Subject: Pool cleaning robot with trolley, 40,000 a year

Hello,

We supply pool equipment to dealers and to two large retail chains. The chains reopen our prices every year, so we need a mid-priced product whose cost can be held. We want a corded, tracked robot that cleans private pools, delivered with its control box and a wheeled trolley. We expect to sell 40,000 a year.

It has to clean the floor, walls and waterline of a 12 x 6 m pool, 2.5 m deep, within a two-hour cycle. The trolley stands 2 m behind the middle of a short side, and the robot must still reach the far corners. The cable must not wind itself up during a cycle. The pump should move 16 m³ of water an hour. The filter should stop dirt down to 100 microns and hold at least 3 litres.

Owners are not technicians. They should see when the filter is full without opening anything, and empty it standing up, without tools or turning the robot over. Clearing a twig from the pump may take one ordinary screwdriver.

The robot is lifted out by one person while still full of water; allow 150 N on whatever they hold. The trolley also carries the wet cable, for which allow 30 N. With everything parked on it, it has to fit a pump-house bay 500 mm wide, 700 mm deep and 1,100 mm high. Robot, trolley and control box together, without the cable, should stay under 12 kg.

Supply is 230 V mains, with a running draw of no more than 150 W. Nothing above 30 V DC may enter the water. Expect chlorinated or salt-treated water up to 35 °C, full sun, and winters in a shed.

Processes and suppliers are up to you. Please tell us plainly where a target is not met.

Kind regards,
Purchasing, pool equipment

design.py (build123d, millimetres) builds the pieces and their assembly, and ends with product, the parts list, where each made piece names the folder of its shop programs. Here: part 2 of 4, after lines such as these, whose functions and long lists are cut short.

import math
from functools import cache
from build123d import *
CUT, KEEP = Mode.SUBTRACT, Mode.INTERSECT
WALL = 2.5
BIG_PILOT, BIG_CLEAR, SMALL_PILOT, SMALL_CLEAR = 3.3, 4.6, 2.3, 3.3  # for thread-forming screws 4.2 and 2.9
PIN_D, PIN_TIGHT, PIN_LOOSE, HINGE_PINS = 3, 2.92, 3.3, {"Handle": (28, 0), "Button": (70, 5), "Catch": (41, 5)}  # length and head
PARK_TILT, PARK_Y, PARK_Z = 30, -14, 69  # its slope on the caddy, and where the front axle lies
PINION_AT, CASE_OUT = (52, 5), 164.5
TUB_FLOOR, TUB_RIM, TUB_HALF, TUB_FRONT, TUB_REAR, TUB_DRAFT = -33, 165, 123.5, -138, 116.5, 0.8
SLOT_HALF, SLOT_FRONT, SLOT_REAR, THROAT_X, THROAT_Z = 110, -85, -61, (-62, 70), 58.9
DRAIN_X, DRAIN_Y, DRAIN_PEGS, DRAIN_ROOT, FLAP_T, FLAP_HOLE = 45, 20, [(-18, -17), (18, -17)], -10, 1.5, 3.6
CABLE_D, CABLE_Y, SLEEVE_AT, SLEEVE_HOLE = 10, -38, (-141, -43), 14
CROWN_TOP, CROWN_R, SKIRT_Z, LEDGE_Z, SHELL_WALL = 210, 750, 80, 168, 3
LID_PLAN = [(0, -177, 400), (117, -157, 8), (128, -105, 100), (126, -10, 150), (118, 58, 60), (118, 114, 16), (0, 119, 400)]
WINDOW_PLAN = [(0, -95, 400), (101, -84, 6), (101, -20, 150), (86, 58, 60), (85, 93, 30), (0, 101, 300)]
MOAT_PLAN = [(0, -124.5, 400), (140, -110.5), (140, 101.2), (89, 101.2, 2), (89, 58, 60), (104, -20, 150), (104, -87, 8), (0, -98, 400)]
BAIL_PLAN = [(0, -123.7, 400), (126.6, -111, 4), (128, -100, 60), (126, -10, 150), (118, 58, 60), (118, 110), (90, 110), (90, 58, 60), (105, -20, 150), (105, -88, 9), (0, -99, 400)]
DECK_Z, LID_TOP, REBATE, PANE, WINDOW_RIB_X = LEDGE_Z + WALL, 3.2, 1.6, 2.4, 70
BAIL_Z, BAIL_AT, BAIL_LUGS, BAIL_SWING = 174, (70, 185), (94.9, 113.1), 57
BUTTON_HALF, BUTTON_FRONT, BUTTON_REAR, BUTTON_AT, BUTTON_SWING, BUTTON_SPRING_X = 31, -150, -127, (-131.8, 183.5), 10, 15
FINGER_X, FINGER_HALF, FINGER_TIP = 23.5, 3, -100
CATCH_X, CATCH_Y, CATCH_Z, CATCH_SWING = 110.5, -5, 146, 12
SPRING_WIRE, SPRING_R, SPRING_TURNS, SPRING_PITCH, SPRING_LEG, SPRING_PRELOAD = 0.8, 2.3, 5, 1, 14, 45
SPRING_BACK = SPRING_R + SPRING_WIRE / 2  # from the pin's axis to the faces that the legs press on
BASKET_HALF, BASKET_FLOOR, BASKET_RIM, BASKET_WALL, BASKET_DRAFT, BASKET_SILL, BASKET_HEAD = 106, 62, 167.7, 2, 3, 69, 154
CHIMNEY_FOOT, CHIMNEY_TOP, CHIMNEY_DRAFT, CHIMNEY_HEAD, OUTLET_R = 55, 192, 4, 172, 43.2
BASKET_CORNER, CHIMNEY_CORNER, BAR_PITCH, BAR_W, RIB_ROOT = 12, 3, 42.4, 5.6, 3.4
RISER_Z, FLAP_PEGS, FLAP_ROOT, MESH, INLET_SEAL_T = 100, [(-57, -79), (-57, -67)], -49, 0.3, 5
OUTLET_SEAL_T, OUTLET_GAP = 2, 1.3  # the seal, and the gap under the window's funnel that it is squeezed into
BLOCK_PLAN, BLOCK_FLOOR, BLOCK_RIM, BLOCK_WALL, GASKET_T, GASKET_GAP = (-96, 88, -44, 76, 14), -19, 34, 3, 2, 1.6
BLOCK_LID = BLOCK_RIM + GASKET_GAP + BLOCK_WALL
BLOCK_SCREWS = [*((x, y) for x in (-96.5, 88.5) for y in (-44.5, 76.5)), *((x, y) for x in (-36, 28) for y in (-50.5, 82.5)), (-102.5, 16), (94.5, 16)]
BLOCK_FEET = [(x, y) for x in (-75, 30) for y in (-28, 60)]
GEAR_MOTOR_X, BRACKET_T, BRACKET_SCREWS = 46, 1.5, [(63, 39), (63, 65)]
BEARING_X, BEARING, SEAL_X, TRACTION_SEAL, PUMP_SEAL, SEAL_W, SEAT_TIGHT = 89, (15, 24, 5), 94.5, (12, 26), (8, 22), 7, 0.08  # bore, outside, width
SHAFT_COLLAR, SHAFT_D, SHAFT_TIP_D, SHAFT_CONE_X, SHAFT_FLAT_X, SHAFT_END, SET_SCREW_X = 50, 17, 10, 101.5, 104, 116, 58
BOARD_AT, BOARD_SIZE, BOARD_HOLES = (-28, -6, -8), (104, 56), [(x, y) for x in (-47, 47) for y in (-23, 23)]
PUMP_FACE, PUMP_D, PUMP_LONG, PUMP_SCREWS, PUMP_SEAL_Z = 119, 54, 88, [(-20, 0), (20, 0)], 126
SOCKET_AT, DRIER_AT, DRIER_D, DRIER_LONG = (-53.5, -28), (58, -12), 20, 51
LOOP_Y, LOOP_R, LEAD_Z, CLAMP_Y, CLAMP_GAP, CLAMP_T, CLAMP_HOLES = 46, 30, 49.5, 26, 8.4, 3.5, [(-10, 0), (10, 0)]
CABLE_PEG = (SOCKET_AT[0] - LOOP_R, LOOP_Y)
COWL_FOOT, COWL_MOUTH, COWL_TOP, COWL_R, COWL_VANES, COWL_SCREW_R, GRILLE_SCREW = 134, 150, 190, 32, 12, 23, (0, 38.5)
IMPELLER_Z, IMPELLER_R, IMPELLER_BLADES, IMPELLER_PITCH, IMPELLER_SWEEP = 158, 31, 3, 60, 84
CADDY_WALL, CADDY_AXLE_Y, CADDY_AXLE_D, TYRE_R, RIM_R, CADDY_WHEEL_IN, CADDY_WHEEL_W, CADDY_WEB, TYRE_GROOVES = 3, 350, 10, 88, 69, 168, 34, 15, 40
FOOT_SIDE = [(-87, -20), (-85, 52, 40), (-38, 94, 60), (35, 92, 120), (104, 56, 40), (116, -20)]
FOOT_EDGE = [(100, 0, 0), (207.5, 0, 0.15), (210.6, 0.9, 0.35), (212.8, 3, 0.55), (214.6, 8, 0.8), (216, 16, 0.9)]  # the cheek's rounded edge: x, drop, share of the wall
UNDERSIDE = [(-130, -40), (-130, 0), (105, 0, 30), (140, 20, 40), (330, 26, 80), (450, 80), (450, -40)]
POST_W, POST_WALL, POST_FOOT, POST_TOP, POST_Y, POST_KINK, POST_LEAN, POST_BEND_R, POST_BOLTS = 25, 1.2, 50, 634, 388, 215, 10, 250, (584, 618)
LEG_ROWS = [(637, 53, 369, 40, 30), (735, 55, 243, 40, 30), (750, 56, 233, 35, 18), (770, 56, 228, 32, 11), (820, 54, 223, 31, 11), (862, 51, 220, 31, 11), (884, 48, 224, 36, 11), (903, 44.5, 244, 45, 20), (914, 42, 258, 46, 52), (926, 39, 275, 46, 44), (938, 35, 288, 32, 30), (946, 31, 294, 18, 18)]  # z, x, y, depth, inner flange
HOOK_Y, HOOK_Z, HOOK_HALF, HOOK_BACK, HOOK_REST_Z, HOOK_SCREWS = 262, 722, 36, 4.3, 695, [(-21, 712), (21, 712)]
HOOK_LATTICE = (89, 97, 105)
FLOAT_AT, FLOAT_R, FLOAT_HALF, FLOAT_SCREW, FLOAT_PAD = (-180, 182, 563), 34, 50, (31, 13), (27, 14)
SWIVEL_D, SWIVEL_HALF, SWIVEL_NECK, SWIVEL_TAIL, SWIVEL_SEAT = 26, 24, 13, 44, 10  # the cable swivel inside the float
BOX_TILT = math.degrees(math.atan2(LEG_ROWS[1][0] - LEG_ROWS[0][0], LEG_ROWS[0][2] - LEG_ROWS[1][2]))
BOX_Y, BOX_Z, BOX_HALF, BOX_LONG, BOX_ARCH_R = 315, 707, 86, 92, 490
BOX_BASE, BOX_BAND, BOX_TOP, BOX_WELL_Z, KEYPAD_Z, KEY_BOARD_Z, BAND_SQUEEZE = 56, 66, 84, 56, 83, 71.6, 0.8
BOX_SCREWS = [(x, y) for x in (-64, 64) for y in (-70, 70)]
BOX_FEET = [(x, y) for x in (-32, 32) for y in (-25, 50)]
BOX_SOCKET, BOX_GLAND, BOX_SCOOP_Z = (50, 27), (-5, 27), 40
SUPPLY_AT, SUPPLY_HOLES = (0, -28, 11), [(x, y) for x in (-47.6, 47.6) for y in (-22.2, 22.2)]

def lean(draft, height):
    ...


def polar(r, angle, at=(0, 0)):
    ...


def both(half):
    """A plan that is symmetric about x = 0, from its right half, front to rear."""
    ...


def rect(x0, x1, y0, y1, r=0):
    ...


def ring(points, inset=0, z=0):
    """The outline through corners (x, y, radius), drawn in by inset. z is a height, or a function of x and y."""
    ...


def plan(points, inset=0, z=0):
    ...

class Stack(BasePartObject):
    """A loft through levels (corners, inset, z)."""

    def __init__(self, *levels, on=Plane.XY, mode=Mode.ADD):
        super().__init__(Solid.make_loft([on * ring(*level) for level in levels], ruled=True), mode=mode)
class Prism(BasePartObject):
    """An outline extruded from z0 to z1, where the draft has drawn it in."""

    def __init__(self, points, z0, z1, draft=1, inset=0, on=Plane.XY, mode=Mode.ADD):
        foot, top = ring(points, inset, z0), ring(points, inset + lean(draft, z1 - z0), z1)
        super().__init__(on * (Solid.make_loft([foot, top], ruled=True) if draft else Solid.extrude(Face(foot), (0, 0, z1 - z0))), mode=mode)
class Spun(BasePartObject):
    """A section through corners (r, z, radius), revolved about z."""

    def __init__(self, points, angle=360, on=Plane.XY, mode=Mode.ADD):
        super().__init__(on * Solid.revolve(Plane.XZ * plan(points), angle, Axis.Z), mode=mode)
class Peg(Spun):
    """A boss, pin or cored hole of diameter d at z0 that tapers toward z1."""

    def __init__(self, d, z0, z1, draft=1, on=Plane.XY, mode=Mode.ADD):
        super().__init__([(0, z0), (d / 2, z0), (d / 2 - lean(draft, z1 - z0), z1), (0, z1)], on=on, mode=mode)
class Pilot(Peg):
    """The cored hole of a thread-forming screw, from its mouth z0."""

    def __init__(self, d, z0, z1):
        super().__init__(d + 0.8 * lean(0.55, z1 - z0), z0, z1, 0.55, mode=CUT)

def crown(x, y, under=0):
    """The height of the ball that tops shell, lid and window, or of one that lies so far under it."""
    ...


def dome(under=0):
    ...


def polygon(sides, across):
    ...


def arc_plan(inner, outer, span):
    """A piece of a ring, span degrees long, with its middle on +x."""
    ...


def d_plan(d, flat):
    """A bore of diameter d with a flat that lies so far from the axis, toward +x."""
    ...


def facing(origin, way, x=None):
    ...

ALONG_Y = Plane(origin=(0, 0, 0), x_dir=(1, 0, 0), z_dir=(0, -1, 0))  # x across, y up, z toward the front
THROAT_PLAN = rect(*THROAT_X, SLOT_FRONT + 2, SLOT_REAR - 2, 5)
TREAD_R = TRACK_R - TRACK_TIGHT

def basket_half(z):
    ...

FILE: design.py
def chimney_half(z):
    return CHIMNEY_FOOT - lean(CHIMNEY_DRAFT, z - BASKET_FLOOR)


def basket_plan(z):
    half = basket_half(z)
    return rect(-half, half, -half, half, BASKET_CORNER)


def chimney_plan(z):
    return [(*corner, CHIMNEY_CORNER) for corner in polygon(8, 2 * chimney_half(z))]


FLOOR_WINDOWS = [rect(x0, x1, y0, y1, 4) for x0, x1 in ((-88, -63), (63, 88)) for y0, y1 in ((-52, -2), (2, 52), (56, 88))] + [rect(x0, x1, 63, 88, 4) for x0, x1 in ((-59, -2), (2, 59))]
SIDE_WINDOWS, CHIMNEY_WINDOW = [(BAR_PITCH * k + BAR_W / 2, BAR_PITCH * (k + 1) - BAR_W / 2) for k in range(-2, 2)], 16
SIDE_SHUT, CHIMNEY_SHUT = [(BASKET_SILL, 0), (BASKET_HEAD, BASKET_WALL)], [(BASKET_SILL, BASKET_WALL), (CHIMNEY_HEAD, 0)]  # height, and depth in the wall, at which core and cavity meet


def window_plan(x, a, b):
    """A window from a to b, bevelled both ways from the line x where core and cavity meet."""
    return [(x - 2.5, a - 1.3), (x, a), (x + 2.5, a - 1.3), (x + 2.5, b + 1.3), (x, b), (x - 2.5, b + 1.3)]


@cache
def make_basket():
    with BuildPart() as basket:
        Stack((basket_plan(BASKET_FLOOR), 0, BASKET_FLOOR), (basket_plan(BASKET_RIM), 0, BASKET_RIM))
        Prism(basket_plan(BASKET_RIM), BASKET_RIM, BASKET_RIM - WALL, 1, -2.5)  # rim
        for side in (1, -1):  # gaps in it for the hinge of each catch
            for a, b in ((-22.5, -13), (-4, 3.2), (13, 22.5)):
                Prism(rect(*sorted((side * BASKET_HALF, side * 112)), CATCH_Y + a, CATCH_Y + b), BASKET_RIM + 1, BASKET_RIM - 4, 0, mode=CUT)
        Stack((basket_plan(BASKET_FLOOR + BASKET_WALL), BASKET_WALL, BASKET_FLOOR + BASKET_WALL), (basket_plan(BASKET_RIM), BASKET_WALL, BASKET_RIM), mode=CUT)
        Stack((chimney_plan(BASKET_FLOOR), 0, BASKET_FLOOR), (chimney_plan(CHIMNEY_TOP), 0, CHIMNEY_TOP))
        Stack((chimney_plan(BASKET_FLOOR), BASKET_WALL, BASKET_FLOOR), (chimney_plan(CHIMNEY_TOP - 2), BASKET_WALL, CHIMNEY_TOP - 2), mode=CUT)
        Peg(2 * OUTLET_R, CHIMNEY_TOP - 3, CHIMNEY_TOP + 1, 0, mode=CUT)
        Prism(THROAT_PLAN, BASKET_FLOOR, RISER_Z, 0.7, -BASKET_WALL - 0.3)  # inlet riser, off centre for the swirl
        Prism(THROAT_PLAN, BASKET_FLOOR, RISER_Z - BASKET_WALL, 0.7, -0.3, mode=CUT)
        Prism(rect(FLAP_ROOT + 3, THROAT_X[1] - 1, SLOT_FRONT + 3, SLOT_REAR - 3, 4), RISER_Z - 3, RISER_Z + 1, 0, mode=CUT)
        with Locations(*FLAP_PEGS):
            Spun([(0, RISER_Z - 1), (2, RISER_Z - 1), (2, RISER_Z + 3), (1.3, RISER_Z + 4), (0, RISER_Z + 4)])
        for window in FLOOR_WINDOWS:
            Prism(window, BASKET_FLOOR - 1, BASKET_FLOOR + 3, 0, mode=CUT)
        with PolarLocations(0, 4):
            for a, b in SIDE_WINDOWS:
                Stack(*((window_plan(basket_half(z) - inset, a, b), 0, z) for z, inset in SIDE_SHUT), mode=CUT)
        with PolarLocations(0, 8):
            Stack(*((window_plan(chimney_half(z) - inset, -CHIMNEY_WINDOW, CHIMNEY_WINDOW), 0, z) for z, inset in CHIMNEY_SHUT), mode=CUT)
        # a rib behind each bar: with the mesh clogged, the pump's 8 kPa then stresses the bars to 20 MPa at most
        rib = lambda a, b, z, top: (rect(a, b, lean(0.52, top - z) - RIB_ROOT / 2, RIB_ROOT / 2 - lean(0.52, top - z)), 0, z)
        with PolarLocations(0, 4), Locations(*((0, k * BAR_PITCH) for k in (-1, 0, 1))):
            Stack(*(rib(basket_half(z) - 0.4, BASKET_HALF + out, z, BASKET_RIM - 1) for z, out in ((BASKET_FLOOR, 1.3), (BASKET_RIM - 1, 2.3))))
        with PolarLocations(0, 8, 22.5):
            Stack(*(rib(r, (chimney_half(z) - 1.2) / math.cos(math.pi / 8), z, CHIMNEY_TOP - 1) for z, r in ((BASKET_FLOOR, 51), (CHIMNEY_TOP - 1, OUTLET_R + 0.6))))
    return basket.part


SIDE_MESH, CHIMNEY_MESH = (BASKET_SILL - 4, BASKET_HEAD + 4), (BASKET_SILL - 4, CHIMNEY_HEAD + 5)  # from and to, in height
FLOOR_MESH = both([(58.5, 58.5, 2), (58.5, -56, 2), (93, -56, 2), (93, 93, 8)])


def mesh_band(outline, span, inset):
    """Woven polyester, 100 micron: one strip, creased round all corners but the first, that seats itself on the basket's taper."""
    def open_corner(z):
        arcs = ring(outline(z), inset).edges().filter_by(GeomType.CIRCLE)
        first = arcs.sort_by_distance(outline(z)[0][:2])[0]
        centre, (a, b) = first.arc_center, (2 * (end - first.arc_center) for end in (first @ 0, first @ 1))
        return [(p.X, p.Y) for p in (centre, centre + a, centre + a + b, centre + b)]

    with BuildPart() as band:
        Stack(*((outline(z), inset, z) for z in span))
        Stack(*((outline(z), inset + MESH, z) for z in span), mode=CUT)
        Stack(*((open_corner(z), 0, z) for z in span), mode=CUT)
    return band.part


def make_side_mesh():
    return mesh_band(basket_plan, SIDE_MESH, BASKET_WALL)


def make_chimney_mesh():
    return mesh_band(chimney_plan, CHIMNEY_MESH, -MESH)


def make_floor_mesh():
    with BuildPart() as panel:
        extrude(plan(FLOOR_MESH), MESH, dir=(0, 0, 1))
    return panel.part


INLET_SEAL_PLANS = [rect(THROAT_X[0] - out, THROAT_X[1] + out, SLOT_FRONT + 2 - out, SLOT_REAR - 2 + out, 5 + out) for out in (7, -1.5)]


def make_inlet_seal():
    """Soft foam under the basket; the chassis' throat squeezes it by a third, so that no dirt passes the filter by."""
    with BuildPart() as seal:
        extrude(plan(INLET_SEAL_PLANS[0]), INLET_SEAL_T)
        extrude(plan(INLET_SEAL_PLANS[1]), INLET_SEAL_T, mode=CUT)
    return seal.part


def make_outlet_seal():
    """Soft foam round the basket's outlet: the window's funnel squeezes it by a third, and its inner edge lies on the grille's rim."""
    with BuildPart() as seal:
        Spun(rect(OUTLET_R - 1.7, OUTLET_R + 2.3, 0, OUTLET_SEAL_T))
    return seal.part


CHECK_FLAP = rect(THROAT_X[0] - 2, THROAT_X[1] + 3, SLOT_FRONT - 0.5, SLOT_REAR + 0.5, 5)


def make_check_flap():
    with BuildPart() as flap:
        extrude(plan(CHECK_FLAP), FLAP_T)
        with Locations(*FLAP_PEGS):
            Hole(FLAP_HOLE / 2)
    return flap.part


@cache
def lid_form(inset=0):
    with BuildPart() as form:
        Prism(both(LID_PLAN), LEDGE_Z - inset, 215, 1, inset)
        add(dome(inset * LID_TOP / WALL), mode=KEEP)
        Prism(both(MOAT_PLAN), DECK_Z - inset, 215, -0.7, -inset, mode=CUT)  # the bed of the canister handle
    return form.part


def lug_plan(y, z, root, r):
    """The side view of a hinge lug round (y, z) that stands on the level root."""
    tip = z + math.copysign(r, z - root)
    return [(y - r - 0.4, root), (y + r + 0.4, root), (y + r, tip, r), (y - r, tip, r)]


BUTTON_PLAN = both([(BUTTON_HALF, BUTTON_FRONT, 6), (BUTTON_HALF, BUTTON_REAR, 2.8)])
BUTTON_POCKET = rect(-BUTTON_HALF - 0.4, BUTTON_HALF + 0.4, BUTTON_FRONT - 2.6, -110, 5)
SPRING_LEAN = 1.5  # the button's spring follows the draft of the wall that it presses on
SADDLE_R = SPRING_BACK + 0.15
LATCH_FRONT, LATCH_REAR = BUTTON_REAR - 2.6, BUTTON_REAR + 4.5  # the stem of each hook
HOOK_STOP = LATCH_REAR + 0.1 + lean(BUTTON_SWING, BUTTON_AT[1] - LEDGE_Z)
CATCH_STOP = CATCH_X + 1.35 + lean(CATCH_SWING, 18.6)


@cache
def make_lid():
    mouth = basket_plan(BASKET_RIM)
    with BuildPart() as room:
        add(lid_form(WALL / 2))
        Prism(both(LID_PLAN), LEDGE_Z - 1, 150, 0, 3)
    with BuildPart() as ribs:
        Prism(mouth, BASKET_RIM - 6, 212, -0.55, BASKET_WALL + 0.55)  # sealing rib in the basket's mouth
        Prism(mouth, BASKET_RIM - 7, 213, 0.55, BASKET_WALL + 2.9, mode=CUT)
        for side in (1, -1):  # cheeks for the button's pin
            Prism(rect(*sorted((side * (BUTTON_HALF + 0.5), side * (BUTTON_HALF + 4))), -141, -119), 205, 177, 0.6)
        add(room.part, mode=KEEP)
    with BuildPart() as lid:
        add(lid_form())
        add(lid_form(WALL), mode=CUT)
        add(ribs.part)
        with BuildPart(mode=CUT):  # rebate for the window
            Prism(both(WINDOW_PLAN), 190, 215, 0)
            add(dome(REBATE), mode=CUT)
        Prism(both(WINDOW_PLAN), 190, 215, 0, 5, mode=CUT)
        Prism(BUTTON_POCKET, DECK_Z, 215, -0.6, mode=CUT)
        for x in (1 - BUTTON_HALF, BUTTON_HALF - 1):
            Prism(rect(x - 1.8, x + 1.8, -135, HOOK_STOP), LEDGE_Z - 1, DECK_Z, 0, mode=CUT)
        Prism(rect(BUTTON_SPRING_X - 4, BUTTON_SPRING_X + 4, BUTTON_AT[0] + SPRING_BACK + lean(SPRING_LEAN, SPRING_LEG), -123), LEDGE_Z, DECK_Z, 0)  # for the spring's leg
        with BuildPart():  # saddle that holds the button's spring in line for its pin
            Prism(rect(BUTTON_SPRING_X - 1.6, BUTTON_SPRING_X + 1.6, BUTTON_AT[0] - 5, BUTTON_AT[0] + 4.6), LEDGE_Z, BUTTON_AT[1] + 1, 0.6)
            Prism(rect(BUTTON_AT[0] - SADDLE_R, BUTTON_AT[0] + SADDLE_R, BUTTON_AT[1] - SADDLE_R, 195, SADDLE_R), 0, 30, 0, on=Plane.YZ, mode=CUT)
        for side in (1, -1):  # hinges, stops and the saddles of the catches' springs
            span = lambda a, b: sorted((side * a, side * b))
            for x in BAIL_LUGS:
                Prism(rect(*span(x - 1.6, x + 1.6), BAIL_AT[0] - 5, BAIL_AT[0] + 5), DECK_Z - 1, BAIL_AT[1] + 4.5, 0.7)
            Prism(rect(*span(98, 101), -113.3, -108), DECK_Z - 1, BAIL_Z)
            for y in (CATCH_Y - 20.5, CATCH_Y + 16.8):
                Prism(rect(*span(CATCH_X - 4.1, CATCH_X + 4.1), y, y + 3.7), LEDGE_Z + 1, CATCH_Z - 3.8, 0.6)
            Prism(rect(*span(CATCH_STOP - 0.05, CATCH_STOP + 2.3), CATCH_Y - 13, CATCH_Y + 13), LEDGE_Z + 1, CATCH_Z + 8, 0.6)
            Prism(rect(*span(CATCH_X + SPRING_BACK - 0.08, CATCH_STOP + 1), CATCH_Y - 3.8, CATCH_Y + 3.8), LEDGE_Z + 1, CATCH_Z + 8, 0.6)
            with BuildPart():
                Prism(rect(*span(BASKET_HALF + 0.2, CATCH_X + 1.2), CATCH_Y - 1.6, CATCH_Y + 1.6), LEDGE_Z + 1, CATCH_Z - 1, 0.55)
                Prism(rect(*span(CATCH_X - SADDLE_R, CATCH_X + SADDLE_R), 135, CATCH_Z + SADDLE_R, SADDLE_R), -20, 20, 0, on=ALONG_Y, mode=CUT)
        for on, at, d, z0, z1 in lid_pins():
            Peg(d, z0, z1, 0, on=Plane(on * Pos(*at)), mode=CUT)
    return lid.part


def lid_pins():
    """The lid's cross holes: plane, place, diameter, from, to."""
    across, along = Location(Plane.YZ), Location(ALONG_Y)
    return [pin for side in (1, -1) for pin in ((across, BUTTON_AT, PIN_TIGHT, side * (BUTTON_HALF - 1), side * 50), (across, BUTTON_AT, 7, side * 50, side * 135),
            (across, BAIL_AT, PIN_TIGHT, side * (BAIL_LUGS[0] - 2.5), side * 135), (along, (side * CATCH_X, CATCH_Z), PIN_TIGHT, -CATCH_Y - 24, -CATCH_Y + 24))]


def make_window():
    with BuildPart() as ribs:
        with Locations((-WINDOW_RIB_X, 0), (WINDOW_RIB_X, 0)):
            Prism(rect(-1.3, 1.3, -80, 84, 1.2), 190, 215, 0)
        add(dome(REBATE - PANE - 0.8), mode=KEEP)
    with BuildPart() as window:
        Prism(both(WINDOW_PLAN), 190, 215, 0, 0.2)
        add(dome(REBATE - PANE), mode=KEEP)
        add(ribs.part)
        add(dome(REBATE), mode=CUT)
        Peg(100, 200, 215, 0, mode=CUT)
        Spun([(OUTLET_R, CHIMNEY_TOP + OUTLET_GAP), (OUTLET_R + 2, CHIMNEY_TOP + OUTLET_GAP), (OUTLET_R + 2.6, 202, 3), (51, 207.3), (53, 207.3), (52, 211, 1), (49.6, 211, 2), (OUTLET_R + 0.3, 203, 5)])  # outlet funnel
        with Locations((0, 56)):  # air vent
            Peg(3, 200, 215, 0, mode=CUT)
    return window.part


HEEL_FOOT = polar(BAIL_AT[1] - DECK_Z, BAIL_SWING - 90, BAIL_AT)  # the heel runs up from here, and lies flat on the lid when the handle is raised
BAIL_HEEL = [(BAIL_AT[0] + 7, BAIL_Z - 2), HEEL_FOOT, polar(35, BAIL_SWING, HEEL_FOOT), (140, 206), (140, BAIL_Z - 2)]


@cache
def bail_form(inset=0):
    with BuildPart() as form:
        Prism(both(BAIL_PLAN), BAIL_Z - inset, 215, 0.7, inset)
        add(dome(inset), mode=KEEP)
    return form.part


def make_canister_handle():
    with BuildPart() as ribs:  # the button's fingers bear on these, across the whole channel
        with Locations((-FINGER_X, 0), (FINGER_X, 0)):
            Prism(rect(-0.65, 0.65, -130, -90), BAIL_Z, 210, -0.55)
        add(bail_form(WALL / 2), mode=KEEP)
    with BuildPart() as bail:
        add(bail_form())
        add(bail_form(WALL), mode=CUT)
        add(ribs.part)
        Prism(BAIL_HEEL, -140, 140, 0, on=Plane.YZ, mode=CUT)
        with Locations((0, *BAIL_AT)):  # tight on its spring pins, so that it stays flush under water
            Peg(PIN_TIGHT, -140, 140, 0, on=Plane.YZ, mode=CUT)
    return bail.part


def button_form(inset=0):
    with BuildPart() as form:
        top = lambda rise: lambda x, y: crown(x, y) + rise - 0.5 * inset
        Stack((BUTTON_PLAN, inset, DECK_Z - inset), (BUTTON_PLAN, inset + 0.52, top(1.5)), (BUTTON_PLAN, inset + 2.5, top(4)), (BUTTON_PLAN, inset + 2.6, 210))
        add(dome(inset - 3.2), mode=KEEP)
    return form.part


LATCH_TOP = LEDGE_Z - SHELL_WALL - 0.4
BUTTON_HOOK = [(LATCH_FRONT, DECK_Z), (BUTTON_REAR - 8, DECK_Z), (BUTTON_REAR - 8, 181), (BUTTON_REAR - 0.5, 181), (LATCH_REAR, DECK_Z), (LATCH_REAR - 0.15, 158),
               (BUTTON_REAR - 1.5, 158), (BUTTON_REAR - 5.6, LATCH_TOP - 1), (BUTTON_REAR - 5.6, LATCH_TOP), (LATCH_FRONT, LATCH_TOP)]
BUTTON_TOE = [(BUTTON_AT[0] - 3, DECK_Z), (BUTTON_FRONT - 5, DECK_Z + 2), (BUTTON_FRONT - 5, DECK_Z - 1), (BUTTON_AT[0] - 3, DECK_Z - 1)]
SPRING_NOTCH = [(BUTTON_SPRING_X - 5, DECK_Z - 1), (BUTTON_SPRING_X + 5, DECK_Z - 1), (BUTTON_SPRING_X + 4.5, 188, 2), (BUTTON_SPRING_X - 4.5, 188, 2)]


def make_button():
    """A rocker: pressing it draws its hooks from under the shell's ledge, and its fingers lift the canister handle."""
    # they lift it 5 mm, for a finger to take
    with BuildPart() as hook:
        Prism(BUTTON_HOOK, 0, 40, 0, on=Plane.YZ)
        Stack(*((rect(BUTTON_HALF - 2, BUTTON_HALF, BUTTON_FRONT, FINGER_TIP), inset, z) for inset, z in ((0.22, 150), (0, DECK_Z), (0.3, 183))), mode=KEEP)
    with BuildPart() as button:
        add(button_form())
        add(button_form(2), mode=CUT)
        add([hook.part, hook.part.mirror(Plane.YZ)])
        for side in (1, -1):
            Prism(rect(side * FINGER_X - FINGER_HALF, side * FINGER_X + FINGER_HALF, BUTTON_REAR - 1, FINGER_TIP, 1), DECK_Z, BAIL_Z)
        Prism(BUTTON_TOE, -40, 40, 0, on=Plane.YZ, mode=CUT)
        Prism(SPRING_NOTCH, -BUTTON_REAR - 1, -BUTTON_REAR + 4, 0, on=ALONG_Y, mode=CUT)
        with Locations((0, *BUTTON_AT)):
            Peg(PIN_LOOSE, -40, 40, 0, on=Plane.YZ, mode=CUT)
    return button.part


def make_catch():
    """x along its pin, y up, z outward: pressing the pad below the pin swings both hooks from under the basket's rim."""
    hook = BASKET_RIM - WALL - 0.3 - CATCH_Z
    with BuildPart() as catch:
        Prism(rect(-16.6, 16.6, -20, 4.5, 3), SPRING_BACK, SPRING_BACK + WALL)
        with Locations(*((0, y) for y in (-16, -12, -8))):
            Prism(rect(-11, 11, -0.8, 0.8, 0.6), SPRING_BACK + 1, SPRING_BACK + WALL + 0.6)
        for side in (1, -1):
            span = lambda a, b: sorted((side * a, side * b))
            Prism(rect(*span(4.5, 12.7), 2.4, 5.4), -1, SPRING_BACK + WALL)
            Prism(rect(*span(4.5, 12.7), 2.4, hook), -1, 1.5)
            Stack((rect(*span(7, 12.7), hook - 7, hook), 0, -1), (rect(*span(7.1, 12.6), hook - 1.2, hook - 0.05), 0, BASKET_HALF - 0.1 - CATCH_X))
            Prism(lug_plan(0, 0, SPRING_BACK + 1, 3.4), side * 13.6, side * 16.5, 0, on=Plane.YZ)
        Peg(PIN_LOOSE, -20, 20, 0, on=Plane.YZ, mode=CUT)
    return catch.part


def make_torsion_spring():
    long = SPRING_TURNS * SPRING_PITCH
    with BuildPart() as spring:
        Spun(rect(SPRING_R - SPRING_WIRE / 2, SPRING_BACK, -(long + SPRING_WIRE) / 2, (long + SPRING_WIRE) / 2, 0.35))
        for way in (1, -1):
            with Locations((SPRING_R - 0.01, 0, way * (long / 2 - 0.01))):
                Peg(SPRING_WIRE - 0.04, 0, -way * SPRING_LEG, 0, on=ALONG_Y)
    return spring.part


# ---------------------------------------------------------------- motor block and pump
@cache
def block_form(inset=0):
    with BuildPart() as form:
        Prism(rect(*BLOCK_PLAN), BLOCK_RIM + inset, BLOCK_FLOOR + inset, 1, inset)
    return form.part


BLOCK_INSIDE = BLOCK_FLOOR + BLOCK_WALL
BOARD_SCREWS = [(BOARD_AT[0] + x, BOARD_AT[1] + y) for x, y in BOARD_HOLES]
OUTPUT = Plane(origin=(0, *PINION_AT), x_dir=(0, 1, 0), z_dir=(1, 0, 0))


SEAL_FACE = SEAL_X + SEAL_W + 0.5


def seat_section(stock):
    """The seats of bearing and seal, each with its own shoulder."""
    bearing, seal = ((size[1] - SEAT_TIGHT) / 2 - stock for size in (BEARING, TRACTION_SEAL))
    return [(0, 80), (10.5, 80), (10.5, BEARING_X), (bearing, BEARING_X), (bearing, SEAL_X - 0.8), (BEARING[1] / 2 + 0.3, SEAL_X), (seal, SEAL_X), (seal, SEAL_FACE - 0.8), (TRACTION_SEAL[1] / 2 + 0.3, SEAL_FACE), (0, SEAL_FACE)]


def moulded_motor_box():
    with BuildPart() as box:
        add(block_form())
        with Locations(*((x, 0) for x in (-50, -22, 6, 47))):  # ribs against 3 m of water
            Prism(rect(-1.2, 1.2, BLOCK_PLAN[2] + 1.5, BLOCK_PLAN[3] - 1.5), BLOCK_FLOOR + 1, BLOCK_FLOOR - 9)
        Prism(rect(*BLOCK_PLAN), BLOCK_RIM, BLOCK_RIM - 3.5, 1, -11.5)  # flange
        Peg(33, BLOCK_PLAN[1] - 2, SEAL_FACE, on=OUTPUT)
        with Locations(*BLOCK_SCREWS):
            Peg(8.4, BLOCK_RIM - 1, BLOCK_RIM - 10)
            Pilot(BIG_PILOT, BLOCK_RIM - 11, BLOCK_RIM + 1)
        with Locations(*BLOCK_FEET, *BRACKET_SCREWS):
            Peg(9, BLOCK_FLOOR + 1, TUB_FLOOR + WALL)
        add(block_form(BLOCK_WALL), mode=CUT)
        with Locations(*BLOCK_FEET):
            Pilot(BIG_PILOT, TUB_FLOOR + 1, BLOCK_INSIDE - WALL)
        with Locations(*BRACKET_SCREWS):
            Pilot(BIG_PILOT, BLOCK_INSIDE + 1, TUB_FLOOR + 2 * WALL - 0.5)
        with Locations(*BOARD_SCREWS):
            Peg(6.6, BLOCK_INSIDE - 1, BOARD_AT[2])
            Pilot(SMALL_PILOT, BOARD_AT[2] + 1, BLOCK_INSIDE - 0.5)
        with Locations(DRIER_AT):
            Peg(DRIER_D + 4.6, BLOCK_INSIDE - 1, BLOCK_INSIDE + 6)
            Peg(DRIER_D - 0.08, BLOCK_INSIDE, BLOCK_INSIDE + 7, 0, mode=CUT)
        Prism(rect(-25, -22.6, PINION_AT[0] - 9, PINION_AT[0] + 9), BLOCK_INSIDE - 1, PINION_AT[1] - 18.1)  # under the gear motor's can
        Spun(seat_section(0.3), on=OUTPUT, mode=CUT)
    return box.part


def make_motor_box():
    with BuildPart() as box:
        add(moulded_motor_box())
        Spun(seat_section(0), on=OUTPUT, mode=CUT)  # bored seats of bearing 6802 and lip seal 12 x 26 x 7
    return box.part


GASKET_PLANS = [rect(*(size + out * way for size, way in zip(BLOCK_PLAN, (-1, 1, -1, 1, 1)))) for out in (2, -2.8)]


def make_box_gasket():
    with BuildPart() as gasket:
        extrude(plan(GASKET_PLANS[0]), GASKET_T)
        extrude(plan(GASKET_PLANS[1]), GASKET_T, mode=CUT)
    return gasket.part


CLAMP_AT = (SOCKET_AT[0], CLAMP_Y, LEAD_Z + CLAMP_GAP / 2)
COWL_SCREWS = [polar(COWL_SCREW_R, a) for a in (90, 210, 330)]


@cache
def tower_form(inset=0):
    with BuildPart() as form:
        Peg(PUMP_D + 2 * BLOCK_WALL + 1.5 - 2 * inset, PUMP_FACE + BLOCK_WALL - inset, BLOCK_RIM, -1)
    return form.part


def make_motor_lid():
    under, seat, mouth = BLOCK_LID - BLOCK_WALL, (PUMP_SEAL[1] - SEAT_TIGHT) / 2, PUMP_SEAL_Z + 2 * SEAL_W + 0.5
    with BuildPart() as lid:
        add(tower_form())
        Prism(rect(*BLOCK_PLAN), under, BLOCK_RIM - 5, 0, mode=CUT)
        Prism(rect(*BLOCK_PLAN), under, BLOCK_LID, 1, -11.5)
        Prism(rect(*BLOCK_PLAN), under, BLOCK_RIM - 3, 1, BLOCK_WALL + 0.2)  # lip that locates lid and gasket
        Prism(rect(*BLOCK_PLAN), under, BLOCK_RIM - 4, -1, BLOCK_WALL + 2.2, mode=CUT)
        with Locations(*BLOCK_SCREWS):
            Peg(7.6, under + 1, BLOCK_RIM)  # they stop the gasket's squeeze at a fifth
            Peg(BIG_CLEAR, BLOCK_RIM - 1, BLOCK_LID + 1, 0, mode=CUT)
        with BuildPart():  # rib that keeps the gasket squeezed between the screws
            Prism(rect(*BLOCK_PLAN), BLOCK_LID - 1, BLOCK_LID + 5.5)
            Prism(rect(*BLOCK_PLAN), BLOCK_LID - 1, BLOCK_LID + 5.5, -1, 2.4, mode=CUT)
        with Locations(Pos(*CABLE_PEG) * Rot(0, 0, 90)):  # the cable turns round this horn, which takes three quarters of a pull on it
            r = LOOP_R - CABLE_D / 2
            for turn in (-40, 35):
                with Locations(Rot(0, 0, turn)):
                    Prism(arc_plan(r - 2.8, r + 0.1, 77), BLOCK_LID - 1, BASKET_FLOOR - 5, 0.6)
                    Prism(rect(r - 12, r - 1, -1.2, 1.2), BLOCK_LID - 1, BASKET_FLOOR - 8, 0.6)
        with Locations(CLAMP_AT[:2]):  # saddle and bosses of the cable clamp
            Prism(rect(-8.5, 8.5, -1.6, 1.6), BLOCK_LID - 1, LEAD_Z - CLAMP_GAP / 2)
            with Locations(*CLAMP_HOLES):
                Peg(7, BLOCK_LID - 1, CLAMP_AT[2])
                Pilot(SMALL_PILOT, CLAMP_AT[2] + 1, BLOCK_LID + 1)
        Peg(29, PUMP_FACE + 1, mouth)
        with Locations(*COWL_SCREWS):
            Peg(7, PUMP_FACE + 1, COWL_FOOT)
            Pilot(SMALL_PILOT, COWL_FOOT + 1, PUMP_FACE + BLOCK_WALL + 2)
        add(tower_form(BLOCK_WALL), mode=CUT)
        Spun([(0, PUMP_FACE - 1), (11.3, PUMP_FACE - 1), (11.05, PUMP_FACE + 0.5), (11.05, PUMP_FACE + 3.5), (6, PUMP_FACE + 3.5), (6, PUMP_SEAL_Z), (seat, PUMP_SEAL_Z), (seat, mouth - 0.5), (11.3, mouth), (0, mouth)], mode=CUT)  # motor's pilot; two lip seals 8 x 22 x 7, with grease between them
        with Locations(*PUMP_SCREWS):
            Peg(4.2, PUMP_FACE - 1, PUMP_FACE + 4, 0, mode=CUT)
        with Locations(SOCKET_AT):
            Peg(13.2, under - 1, BLOCK_LID + 1, 0, mode=CUT)
    return lid.part


def make_cable_clamp():
    """Squeezes the floating cable's own jacket by a sixth."""
    with BuildPart() as clamp:
        Prism(rect(-15, 15, -4.5, 4.5, 2), 0, CLAMP_T)
        with Locations(*CLAMP_HOLES):
            Hole(SMALL_CLEAR / 2)
    return clamp.part


GEAR_MOTOR_HOLES = [polar(14, 45 + 90 * k) for k in range(4)]  # four M3 on a circle of 28
BRACKET_HALF, BRACKET_TOP, BRACKET_FOOT, BRACKET_R = 19, 40, 26, 1.5


def make_motor_bracket():
    """An angle; the origin is under its foot, in the plane of the motor's face."""
    t, axis = BRACKET_T, PINION_AT[1] - BLOCK_INSIDE
    with BuildPart() as bracket:
        Prism([(0, 0, BRACKET_R + t), (BRACKET_FOOT, 0), (BRACKET_FOOT, t), (t, t, BRACKET_R), (t, BRACKET_TOP), (0, BRACKET_TOP)], -BRACKET_HALF, BRACKET_HALF, 0, on=ALONG_Y)
        with Locations(*((x - GEAR_MOTOR_X, y - PINION_AT[0]) for x, y in BRACKET_SCREWS)):
            Peg(BIG_CLEAR, -1, t + 1, 0, mode=CUT)
        for d, (y, z) in [(22.2, (0, 0)), *((3.3, p) for p in GEAR_MOTOR_HOLES)]:
            with Locations((0, y, axis + z)):
                Peg(d, -1, t + 1, 0, on=Plane.YZ, mode=CUT)
    return bracket.part


def make_output_shaft():
    """Stepped down from bearing seat to seal track to pinion, so that the seal's lips pass no seat and no flat. z = 0 is its inner end; flat and set screw lie toward +x."""
    seat, track, cone, flat, end = (x - SHAFT_COLLAR for x in (BEARING_X, BEARING_X + BEARING[2], SHAFT_CONE_X, SHAFT_FLAT_X, SHAFT_END))
    body, bore, lip, tip = SHAFT_D / 2, BEARING[0] / 2, TRACTION_SEAL[0] / 2, SHAFT_TIP_D / 2
    with BuildPart() as shaft:
        Spun([(4.5, 0), (body - 0.5, 0), (body, 0.5), (body, seat), (bore, seat), (bore, track - 0.5), (bore - 0.5, track), (lip, track), (lip, cone), (tip, flat), (tip, end - 2), (4.3, end), (0, end),
              (0, 20.3), (3.9, 18), (3.9, 17), (4.01, 17), (4.01, 0.5)])
        Prism(rect(3.5, 6, -6, 6), flat, end + 1, 0, mode=CUT)
        with Locations((0, 0, SET_SCREW_X - SHAFT_COLLAR)):
            Peg(4, 0, body + 1, 0, on=Plane.YZ, mode=CUT)
    return shaft.part


def make_cowling():
    with BuildPart() as cowling:
        Peg(2 * COWL_R + 6.4, COWL_MOUTH, COWL_TOP)
        Prism(rect(-2.6, 2.6, COWL_R + 1, GRILLE_SCREW[1]), COWL_MOUTH, COWL_TOP)
        with Locations(GRILLE_SCREW):
            Peg(7.6, COWL_MOUTH, COWL_TOP)
            Pilot(SMALL_PILOT, COWL_TOP + 1, COWL_TOP - 13)
            Peg(4, COWL_MOUTH - 1, COWL_TOP - 12, 0.6, mode=CUT)
        Peg(2 * COWL_R - 0.4, COWL_MOUTH - 1, COWL_TOP + 1, -0.9, mode=CUT)
        Peg(57, COWL_FOOT, COWL_FOOT + WALL)  # foot ring on the tower
        with PolarLocations(0, COWL_VANES, 180 / COWL_VANES):  # inlet vanes carry the tube and keep fingers out
            Stack((rect(19, 28.3, -1.3, 1.3), 0, COWL_FOOT), (rect(26, COWL_R + 0.2, -1.1, 1.1), 0, COWL_MOUTH - 3), (rect(COWL_R - 1.5, COWL_R + 0.6, -1, 1), 0, COWL_MOUTH + 5))
        Peg(31, COWL_FOOT - 1, COWL_FOOT + 4, 0, mode=CUT)
        with Locations(*COWL_SCREWS):
            Peg(SMALL_CLEAR, COWL_FOOT - 1, COWL_FOOT + 4, 0, mode=CUT)
    return cowling.part


def blade(inner, outer, below, above):
    """One blade's screw surface, from so far below to so far above it; below = None reaches down to the hub's foot."""
    sections = []
    for k in range(7):
        rise = 2 + IMPELLER_PITCH * IMPELLER_SWEEP * k / 6 / 360
        corners = [(inner, -5 if below is None else rise - 1.3 * below), (outer, -5 if below is None else rise - below), (outer, rise + above), (inner, rise + 1.3 * above)]
        sections.append(Rot(0, 0, -IMPELLER_SWEEP * k / 6) * (Plane.XZ * ring(corners)))
    return Solid.make_loft(sections)


IMPELLER_HIGH, PUMP_TIP_D, PUMP_TIP_FLAT, PUMP_TIP_LONG = 22, 6, 1.5, 18  # the flat lies so far from the axis


def make_impeller():
    """Turning anticlockwise, seen from above, it drives the water up: 16 m3/h against 8 kPa at 2800 rpm."""
    # it is pushed on the keyed tip, and its thrust holds it on the shaft's shoulder; the flat, 5.2 wide, is tight over 8 mm and bears 14 MPa at 0.25 N m
    with BuildPart() as web:  # under a blade the hub is drafted toward the core
        add(blade(9, 13, None, 0))
        Peg(22.2, 0, 17, -0.7, mode=KEEP)
    with BuildPart() as impeller:
        Spun([(0, 0), (11, 0), (10.7, 17, 5), (5, IMPELLER_HIGH, 8), (0, IMPELLER_HIGH)])
        with PolarLocations(0, IMPELLER_BLADES):
            add(web.part)
            add(blade(9.5, IMPELLER_R, 1, 1))
        Spun([(5.4, -1), (8.6, -1), (8.3, 15), (5.6, 15)], mode=CUT)
        seat, relief = d_plan(PUMP_TIP_D - SEAT_TIGHT, PUMP_TIP_FLAT - SEAT_TIGHT / 2), PUMP_TIP_LONG - 3
        extrude(seat, PUMP_TIP_LONG + 0.5, dir=(0, 0, 1), mode=CUT)
        with BuildPart(mode=CUT):  # toward its mouth the bore is drafted, between three ribs that keep its size
            extrude(Pos(0, 0, relief) * seat, relief, dir=(0, 0, -1), taper=-0.55)
            with PolarLocations(0, 3):
                Prism(rect(1, 4, -0.25, 0.25), -1, relief + 1, 0, mode=CUT)
        Spun([(0, 0), (3.3, 0), (1.3, 1.4), (0, 1.4)], mode=CUT)
    return impeller.part


KEEPER_Z = IMPELLER_Z + IMPELLER_HIGH - 0.5


def make_grille():
    top = COWL_TOP + WALL
    with BuildPart() as grille:
        Peg(2 * OUTLET_R - 1.2, COWL_TOP, top)
        Spun([(COWL_R - 1.9, COWL_TOP), (COWL_R + 0.3, COWL_TOP), (COWL_R + 0.2, COWL_TOP - 3), (COWL_R - 1.9, COWL_TOP - 3)])  # spigot in the cowling
        Peg(2 * COWL_R - 3.8, COWL_TOP - 1, top + 1, 0, mode=CUT)
        Spun([(COWL_R - 1.9, top - 1), (COWL_R + 0.6, top - 1), (COWL_R + 0.4, top + 4), (COWL_R - 1.7, top + 4)])
        Spun([(18.5, COWL_TOP), (20.5, COWL_TOP), (20.35, top + 4), (18.65, top + 4)])
        Spun([(6.8, KEEPER_Z), (8.8, KEEPER_Z), (9, COWL_TOP), (8.8, top + 5, 2), (0, top + 5), (0, top + 2.6), (6.4, top + 2.6)])  # its skirt keeps the impeller on
        with PolarLocations(0, 10):
            Prism(rect(8, COWL_R - 1, -0.95, 0.95), COWL_TOP, top + 3.5)
        with Locations(GRILLE_SCREW):
            Peg(SMALL_CLEAR, COWL_TOP - 1, top + 1, 0, mode=CUT)
    return grille.part


def circuit_board(size, holes):
    with BuildPart() as board:
        extrude(plan(rect(-size[0] / 2, size[0] / 2, -size[1] / 2, size[1] / 2)), 1.6)
        with Locations(*holes):
            Hole(1.6)
    return board.part


def make_motor_board():
    return circuit_board(BOARD_SIZE, BOARD_HOLES)


# ---------------------------------------------------------------- caddy
CRADLE_Z = PARK_Z - TREAD_R


def under_track(y):
    """The height of the ramp that the tracks lie on."""
    return PARK_Z - TREAD_R / math.cos(math.radians(PARK_TILT)) + (y - PARK_Y) * math.tan(math.radians(PARK_TILT))


CRADLE = [(-100, 50), (PARK_Y - TREAD_R - 0.5, 50, 4), (PARK_Y - TREAD_R, CRADLE_Z, 24), (PARK_Y + lean(PARK_TILT / 2, TREAD_R), CRADLE_Z, 30), (130, under_track(130)), (130, 130), (-100, 130)]
RAMP = [(20, -20), (20, under_track(20)), (250, under_track(250), 20), (300, 128, 40), (430, 116), (430, -20)]

@cache
def base_form(inset=0):
    with BuildPart() as foot:
        Prism(rect(144, 214.5, -95, 120, 6), -inset, 105, 1, inset)
        Stack(*((FOOT_SIDE, inset + drop, x - share * inset) for x, drop, share in FOOT_EDGE), on=Plane.YZ, mode=KEEP)
        with BuildPart(mode=CUT):  # cradle of the track
            Prism(CRADLE, 100, 250, 0, -inset, on=Plane.YZ)
            Prism(rect(90, 200, -150, 150), 15, 140, -1, -inset, mode=KEEP)
    with BuildPart() as form:
        Prism(both([(108, 190, 30), (120, 45, 12), (167, 45, 6), (167, 385, 25), (60, 412, 60)]), -inset, 190, 1.2, inset)
        Prism(RAMP, -200, 200, 0, inset, on=Plane.YZ, mode=KEEP)
        add([foot.part, foot.part.mirror(Plane.YZ)])
        with Locations((0, CADDY_AXLE_Y)):  # socket of the post
            Stack((rect(-42, 42, -38, 38, 16), inset, 100), (rect(-28, 28, -28, 28, 12), inset, 165 - inset))
            Prism(rect(-POST_W / 2, POST_W / 2, -POST_W / 2, POST_W / 2, 2), POST_FOOT - inset, 170, -0.55, -0.5 - inset, mode=CUT)
    return form.part


@cache
def make_caddy_base():
    with BuildPart() as ribs:
        for y in (235, 305):
            Prism(rect(-170, 170, y - 1.6, y + 1.6), 175, 85, 0.6)
        for x in (-85, 85):
            Prism(rect(x - 1.5, x + 1.5, 170, 420), 175, 100, 0.6)
        Prism(rect(-1.9, 1.9, 235, 420), 168, 70, 0.6)  # these two brace the post's socket
        Prism(rect(-85, 85, CADDY_AXLE_Y - 11, CADDY_AXLE_Y - 7.2), 168, 76, 0.6)
        add(base_form(CADDY_WALL / 2), mode=KEEP)
    with BuildPart() as base:
        add(base_form())
        add(base_form(CADDY_WALL), mode=CUT)
        add(ribs.part)
        Prism(UNDERSIDE, -250, 250, 0, on=Plane.YZ, mode=CUT)
        with Locations((0, CADDY_AXLE_Y)), PolarLocations(0, 4):
            for y in (-7.5, 7.5):
                Prism(rect(POST_W / 2 + 0.1, POST_W / 2 + 2.5, y - 1, y + 1), POST_FOOT - 1, 160, 0)  # ribs that guide the post
        with Locations((0, CADDY_AXLE_Y, TYRE_R)):
            Peg(CADDY_AXLE_D + 0.2, -180, 180, 0, on=Plane.YZ, mode=CUT)
    return base.part


CADDY_HUB = 27
CADDY_AXLE_HALF = CADDY_WHEEL_IN + CADDY_HUB + 5


def make_caddy_axle():
    r = CADDY_AXLE_D / 2
    with BuildPart() as axle:
        Cylinder(r, 2 * CADDY_AXLE_HALF)
        chamfer(axle.edges().filter_by(GeomType.CIRCLE), 0.5)
    return axle.part


def make_caddy_wheel():
    """z = 0 is its inner face; a ridge round the rim bites into the tyre."""
    mid, wide = CADDY_WEB, CADDY_WHEEL_W
    with BuildPart() as wheel:
        Spun([(RIM_R - 2.7, 1), (RIM_R - 0.2, 1), (RIM_R, mid - 2), (RIM_R + 1.2, mid - 1.2), (RIM_R + 1.2, mid + 1.2), (RIM_R, mid + 2), (RIM_R - 0.2, wide - 1), (RIM_R - 2.7, wide - 1), (RIM_R - 3.1, mid + WALL), (RIM_R - 10, mid + WALL), (RIM_R - 10, mid), (RIM_R - 3.1, mid)])
        Spun([(0, -2.3), (8, -2.3), (8.3, mid), (24, mid), (24, mid + WALL), (19.5, mid + WALL), (19.2, wide - 1), (16, wide - 1), (16, mid + WALL), (8.3, mid + WALL), (8, CADDY_HUB), (0, CADDY_HUB)])
        with PolarLocations(0, 3):  # spokes, each a web between two ribs
            Prism(rect(15, RIM_R - 5, -11, 11), mid, mid + WALL)
            for y in (-8, 8):
                Prism(rect(16, RIM_R - 1.5, y - 1.4, y + 1.4), mid + 1, wide - 5)
            Prism(rect(7, RIM_R - 1.5, -1.3, 1.3), mid + 1, 4)
        Spun([(8.3, mid + WALL), (17, mid + WALL), (17.2, wide - 2.5), (16.6, wide - 2.4), (16.6, wide), (8.3, wide)], mode=CUT)  # with a lip for the hub cap's bead
        for end in (-3, wide):
            Peg(CADDY_AXLE_D + 0.3, mid, end, -0.55, mode=CUT)
    return wheel.part


def make_hub_cap():
    with BuildPart() as cap:
        Spun([(14.9, -7), (16.4, -7), (17.14, -2.4), (17.14, -1.55), (16.55, -1.45), (16.55, 0), (19, 0), (18.8, 2.2, 1), (10, 4.2, 40), (0, 4.4), (0, 2.4), (10, 2.2, 40), (14.7, 0.8)])
    return cap.part


def make_tyre():
    with BuildPart() as tyre:
        Spun([(RIM_R - 1.5, 0), (TYRE_R - 6, 0, 5), (TYRE_R - 0.4, 5, 8), (TYRE_R, CADDY_WHEEL_W / 2), (TYRE_R - 0.4, CADDY_WHEEL_W - 5, 8), (TYRE_R - 6, CADDY_WHEEL_W, 5), (RIM_R - 1.5, CADDY_WHEEL_W)])
        with PolarLocations(0, TYRE_GROOVES, 180 / TYRE_GROOVES):
            for z in (-1, CADDY_WHEEL_W + 1):
                Prism([(TYRE_R - 2.2, -1), (TYRE_R + 2, -2.6), (TYRE_R + 2, 2.6), (TYRE_R - 2.2, 1)], CADDY_WHEEL_W / 2, z, -2, mode=CUT)
    return tyre.part


POST_RISE = (POST_Y - CADDY_AXLE_Y) / math.tan(math.radians(POST_LEAN))


def make_post():
    """Square tube with a shallow S; the caddy's axle passes its foot and locks it in the socket."""
    path = [(CADDY_AXLE_Y, POST_FOOT), (CADDY_AXLE_Y, POST_KINK), (POST_Y, POST_KINK + POST_RISE), (POST_Y, POST_TOP)]
    with BuildPart() as post:
        with BuildLine(Plane.YZ) as line:
            FilletPolyline(*path, radius=POST_BEND_R)
        with BuildSketch(Plane(origin=(0, *path[0]))):
            RectangleRounded(POST_W, POST_W, 3)
            RectangleRounded(POST_W - 2 * POST_WALL, POST_W - 2 * POST_WALL, 3 - POST_WALL, mode=CUT)
        sweep(path=line.wire())
        with Locations((0, CADDY_AXLE_Y, TYRE_R)):
            Peg(CADDY_AXLE_D + 0.5, -20, 20, 0, on=Plane.YZ, mode=CUT)
        with Locations(*((0, POST_Y, z) for z in POST_BOLTS)):
            Peg(5.5, -20, 20, 0, on=ALONG_Y, mode=CUT)
    return post.part


def make_post_plug():
    """Shuts the top of the post, and stands between its walls where the bolts pass; z = 0 lies on the post's end."""
    half, bolts = POST_W / 2 - POST_WALL - 0.1, [(0, 0, z - POST_TOP) for z in POST_BOLTS]
    with BuildPart() as plug:
        for way in (1, -1):
            Prism(rect(-POST_W / 2, POST_W / 2, 0, 2.4), 0, way * POST_W / 2, 0.6, on=ALONG_Y)
            Prism(both([(half - 2, bolts[0][2] - 10), (half, bolts[0][2] - 4), (half, 1)]), 0, way * 1.3, 0, on=ALONG_Y)
            with Locations(*bolts):
                Peg(11.6, 0, way * half, on=ALONG_Y)
                Peg(5.4, 0, way * POST_W, -0.55, on=ALONG_Y, mode=CUT)
    return plug.part


def leg_plan(x, y, deep, inset):
    """A leg's section with its slanted outer wall, carried on past the parting."""
    front, rear, tail = y - deep / 2 + 1.3 * inset, y + deep / 2, y + deep / 2 + 15 + inset
    return [(x - 0.3 + inset, tail), (x + 0.6 + inset, front, 3 - 0.7 * inset), (x + 11 - 0.6 * inset, front, 6 - inset), (x + 27.5 - inset, rear - 6 + 0.3 * inset, 6 - 0.7 * inset), (x + 28 - inset, tail)]


def shelf_y(z):
    """The rear face of the shelf between the legs."""
    (z0, _, y0, deep, flange), (z1, _, y1, _, _) = LEG_ROWS[:2]
    return y0 + (y1 - y0) * (z - z0) / (z1 - z0) - deep / 2 + flange


BOX = Pos(0, BOX_Y, BOX_Z) * Rot(-BOX_TILT, 0, 0)
SHELF_T = 5  # along y
SHELF_GAP = (BOX_Y - shelf_y(BOX_Z)) * math.sin(math.radians(BOX_TILT))
SHELF_BACK = SHELF_GAP + SHELF_T * math.sin(math.radians(BOX_TILT))
GRIP_SIDE = [(330, 914.5), (279, 916, 7), (267, 929, 9), (281, 947, 9), (330, 952)]
HEAD_SIDE = [(180, 641), (440, 636.5), (440, 947.5), (180, 941)]
HEAD_HEEL = [(356, 636), (400, 636), (400, 689)]
POST_FACE = POST_Y - POST_W / 2


@cache
def head_form(inset=0):
    with BuildPart() as form:
        Stack(*((leg_plan(x, y, deep, inset), 0, z) for z, x, y, deep, _ in LEG_ROWS))
        mirror(about=Plane.YZ)
        Prism(GRIP_SIDE, -47 - 0.3 * inset, 47 + 0.3 * inset, 0, inset, on=Plane.YZ)
        Prism(HEAD_SIDE, -100, 100, 0, inset, on=Plane.YZ, mode=KEEP)
    return form.part


@cache
def behind_head():
    """All that lies behind the rims of the head's channels."""
    rims = lambda x, y, deep, flange: both([(x + 5, y - deep / 2 + flange), (x + 14, y + deep / 2), (150, y + deep / 2), (150, 500)])
    with BuildPart() as room:
        Stack(*((rims(*row), 0, z) for z, *row in [(500, *LEG_ROWS[0][1:]), *LEG_ROWS, (990, *LEG_ROWS[-1][1:])]))
        for side in (1, -1):
            Prism(HEAD_HEEL, side * 59, side * 140, 0, on=Plane.YZ)
    return room.part


@cache
def make_caddy_head():
    """Two channels that open to the rear, joined by the grip above and the shelf below."""
    low, high = LEG_ROWS[0][0], LEG_ROWS[1][0]
    with BuildPart() as ribs:  # two gussets lead the post's moment into two cross ribs, and these into the legs
        for side in (1, -1):
            Prism(rect(side * 14 - 1.8, side * 14 + 1.8, 560, 710), -POST_FACE, -HOOK_Y - 20, 0.6, on=ALONG_Y)
        Prism([(POST_FACE - 1.5, POST_BOLTS[0] - 10), (POST_FACE - 1.5, low + 2), (shelf_y(HOOK_REST_Z) - 2, HOOK_REST_Z), (HOOK_Y + 23, HOOK_REST_Z)], -20, 20, 0, on=Plane.YZ, mode=KEEP)
        for z, front in ((low + 5, 350), (HOOK_REST_Z, HOOK_Y + 21)):
            Prism(rect(-57, 57, z - 1.7, z + 1.7), 2.4 - shelf_y(z), -front, 0.6, on=ALONG_Y)
        Prism(rect(-24, 24, HOOK_REST_Z - 1.4, HOOK_REST_Z + 1.4), -HOOK_Y - 22, -HOOK_Y - 0.4, 0.6, on=ALONG_Y)  # the hook's heel bears on this
    with BuildPart() as head:
        add([head_form(), ribs.part])
        Prism([(shelf_y(low), low), (shelf_y(high), high), (shelf_y(high - 0.3) - SHELF_T, high - 0.3), (shelf_y(low) - SHELF_T, low)], -57, 57, 0, on=Plane.YZ)
        add(head_form(CADDY_WALL), mode=CUT)
        add(behind_head(), mode=CUT)
        Prism(rect(-17, 17, POST_BOLTS[0] - 12, low + 3, 4), -POST_FACE, 3.5 - POST_FACE, 1, on=ALONG_Y)  # saddle for the post
        for side in (1, -1):
            Prism(rect(*sorted((side * (POST_W / 2 + 0.1), side * (POST_W / 2 + 3.3))), POST_BOLTS[0] - 8, low - 2), 1 - POST_FACE, -14 - POST_FACE, 0.6, on=ALONG_Y)
        with Locations(*((0, 0, z) for z in POST_BOLTS)):
            Peg(5.5, 6 - POST_FACE, -1 - POST_FACE, 0, on=ALONG_Y, mode=CUT)
        with BuildPart():  # bosses for the hook
            with Locations(*((x, 0, z) for x, z in HOOK_SCREWS)):
                Peg(9.6, -shelf_y(HOOK_SCREWS[0][1]) - 10, -HOOK_Y, on=ALONG_Y)
            Prism([(shelf_y(low) - 2, low), (400, low), (400, high), (shelf_y(high) - 2, high)], -50, 50, 0, on=Plane.YZ, mode=CUT)
        with Locations(*((x, 0, z) for x, z in HOOK_SCREWS)):
            Peg(BIG_PILOT + 0.2, 1 - HOOK_Y, -HOOK_Y - 24, 0.55, on=ALONG_Y, mode=CUT)
        with Locations(*((BOX * Pos(*p, -(SHELF_GAP + SHELF_BACK) / 2)).position for p in BOX_FEET)):
            Prism(rect(-BIG_CLEAR / 2, BIG_CLEAR / 2, -2.8, 2.8, 2), -8, 8, 0, on=ALONG_Y, mode=CUT)  # slots for the control box's screws
    return head.part


HOOK_SIDE = [(HOOK_Y + 20, 670), (HOOK_Y + 20, HOOK_Z), (140, HOOK_Z, 30), (104, 772, 10), (70, 772), (70, 670)]
HOOK_UNDER = [(40, 660), (40, 762), (82, 762, 12), (122, 693, 30), (HOOK_Y + 40, 693), (HOOK_Y + 40, 660)]


@cache
def hook_form(inset=0):
    with BuildPart() as form:
        Prism(both([(HOOK_HALF, 80, 34), (HOOK_HALF, HOOK_Y + 0.5, 3)]), 680 - inset, 780, 1, inset)
        Prism(HOOK_SIDE, -50, 50, 0, inset, on=Plane.YZ, mode=KEEP)
        Prism(both([(HOOK_HALF + 2, 660), (HOOK_HALF + 1, 771, 35)]), -60, -300, 0, inset, on=ALONG_Y, mode=KEEP)
    return form.part


def make_cable_hook():
    with BuildPart() as ribs:
        with Locations(*((15 * k, 0) for k in (-1, 0, 1))):
            Prism(rect(-1.4, 1.4, 70, 280), 775, 685, 0.6)
        with Locations(*((0, y) for y in HOOK_LATTICE)):
            Prism(rect(-40, 40, -1.4, 1.4), 775, 685, 0.6)
        add(hook_form(CADDY_WALL / 2), mode=KEEP)
    with BuildPart() as hook:
        add(hook_form())
        add(hook_form(CADDY_WALL), mode=CUT)
        add(ribs.part)
        Prism(rect(-HOOK_HALF + 2.5, HOOK_HALF - 2.5, HOOK_Y - HOOK_BACK, HOOK_Y - 1.5), HOOK_Z - 2.5, 690, 0.6)  # thicker under the screws
        Prism(HOOK_UNDER, -50, 50, 0, on=Plane.YZ, mode=CUT)
        with Locations(*((x, 0, z) for x, z in HOOK_SCREWS)):
            Peg(BIG_CLEAR, 6 - HOOK_Y, -2 - HOOK_Y, 0, on=ALONG_Y, mode=CUT)
    return hook.part


EGG_SHOULDER, EGG_WAIST = (19, 24), (FLOAT_R + 8, 80)  # corner, and the radius that rounds it


def egg(inset):
    """An egg along x, with its axis a little under the seam, for draft."""
    end, shoulder, waist = FLOAT_HALF - inset, EGG_SHOULDER[0] - 0.64 * inset, EGG_WAIST[0] - 1.1 * inset
    with BuildPart() as form:
        with Locations(facing((0, 0, -1.5), (1, 0, 0), (0, 0, -1))):
            Spun([(0, -end), (shoulder, -end, EGG_SHOULDER[1] - inset), (waist, 0, EGG_WAIST[1] - inset), (shoulder, end, EGG_SHOULDER[1] - inset), (0, end)])
    return form.part


FLOAT_WELLS, FLOAT_PILOTS = ([(x, side * FLOAT_SCREW[1]) for x in (-FLOAT_SCREW[0], FLOAT_SCREW[0])] for side in (1, -1))
FLOAT_MOUTHS = [(CABLE_D - 0.4, -70), (SWIVEL_NECK + 0.6, 70)]  # the swivel's neck turns freely in the second


def make_float_half():
    """Two of them, one turned over, are screwed round the swivel. At -x they grip the robot's end of the cable."""
    with BuildSketch(Plane.XY.offset(15)) as oval:
        Ellipse(*FLOAT_PAD)
        Ellipse(*(r - 2 for r in FLOAT_PAD), mode=CUT)
    with BuildPart() as rim:
        extrude(oval.sketch, FLOAT_R)
        add(egg(-0.9), mode=KEEP)
        add(egg(1), mode=CUT)
    with BuildPart() as half:
        add(egg(0))
        add(egg(WALL), mode=CUT)
        for d, places in ((10, FLOAT_WELLS), (6.4, FLOAT_PILOTS)):
            with Locations(*places):
                Peg(d, 0, 30, -1)
        add(egg(0), mode=KEEP)
        split(bisect_by=Plane.XY)
        add(rim.part)
        with Locations(*FLOAT_WELLS):
            Peg(6.2, WALL, 40, -1, mode=CUT)
            Peg(SMALL_CLEAR, -1, 4, 0, mode=CUT)
        with Locations(*FLOAT_PILOTS):
            Pilot(SMALL_PILOT, -1, 17.5)
        for d, end in FLOAT_MOUTHS:
            Peg(d, 0, end, 0, on=Plane.YZ, mode=CUT)
    return half.part


def make_float_core():
    bore = SWIVEL_D / 2 - 0.2  # tight on the swivel's case
    with BuildPart() as core:
        Spun([(bore, -SWIVEL_HALF), (25.8, -SWIVEL_HALF), (FLOAT_R + 0.3, 0, 66), (25.8, SWIVEL_HALF), (bore, SWIVEL_HALF)])
    return core.part


# ---------------------------------------------------------------- control box
BOX_PLAN = rect(-BOX_HALF, BOX_HALF, -BOX_LONG, BOX_LONG, 24)
BOX_DRAFT = 3
BOX_SCOOP = rect(-48, 48, -120, -78.6, 8)


@cache
def arch(top):
    """All that lies under an arched level of the box."""
    return Pos(0, 0, top - BOX_ARCH_R) * Rot(0, 90, 0) * Pos(0, 0, -200) * Solid.make_cylinder(BOX_ARCH_R, 400)


@cache
def box_base_form(inset=0):
    with BuildPart() as form:
        Stack((BOX_PLAN, 12 + 0.4 * inset, inset), (BOX_PLAN, lean(BOX_DRAFT, BOX_BASE - 10) + inset, 10 + 0.4 * inset), (BOX_PLAN, inset - lean(BOX_DRAFT, 10), BOX_BASE + 10))
        Prism(BOX_SCOOP, -1, BOX_SCOOP_Z + inset, 1, -inset, mode=CUT)  # finger recess in the upper end
        with Locations(*BOX_SCREWS):
            Peg(8.4 + 2 * inset, -1, BOX_WELL_Z - WALL + inset, 1, mode=CUT)  # wells of the lid's screws
    return form.part


def box_wall(side, at):
    """The plane of the outer face of a side wall, at a place (y, z) on it."""
    x = BOX_HALF - lean(BOX_DRAFT, BOX_BASE - at[1])
    return Plane(origin=(side * x, *at), x_dir=(0, 1, 0), z_dir=(side, 0, -lean(BOX_DRAFT, 1)))


SUPPLY_SCREWS = [(SUPPLY_AT[0] + x, SUPPLY_AT[1] + y) for x, y in SUPPLY_HOLES]
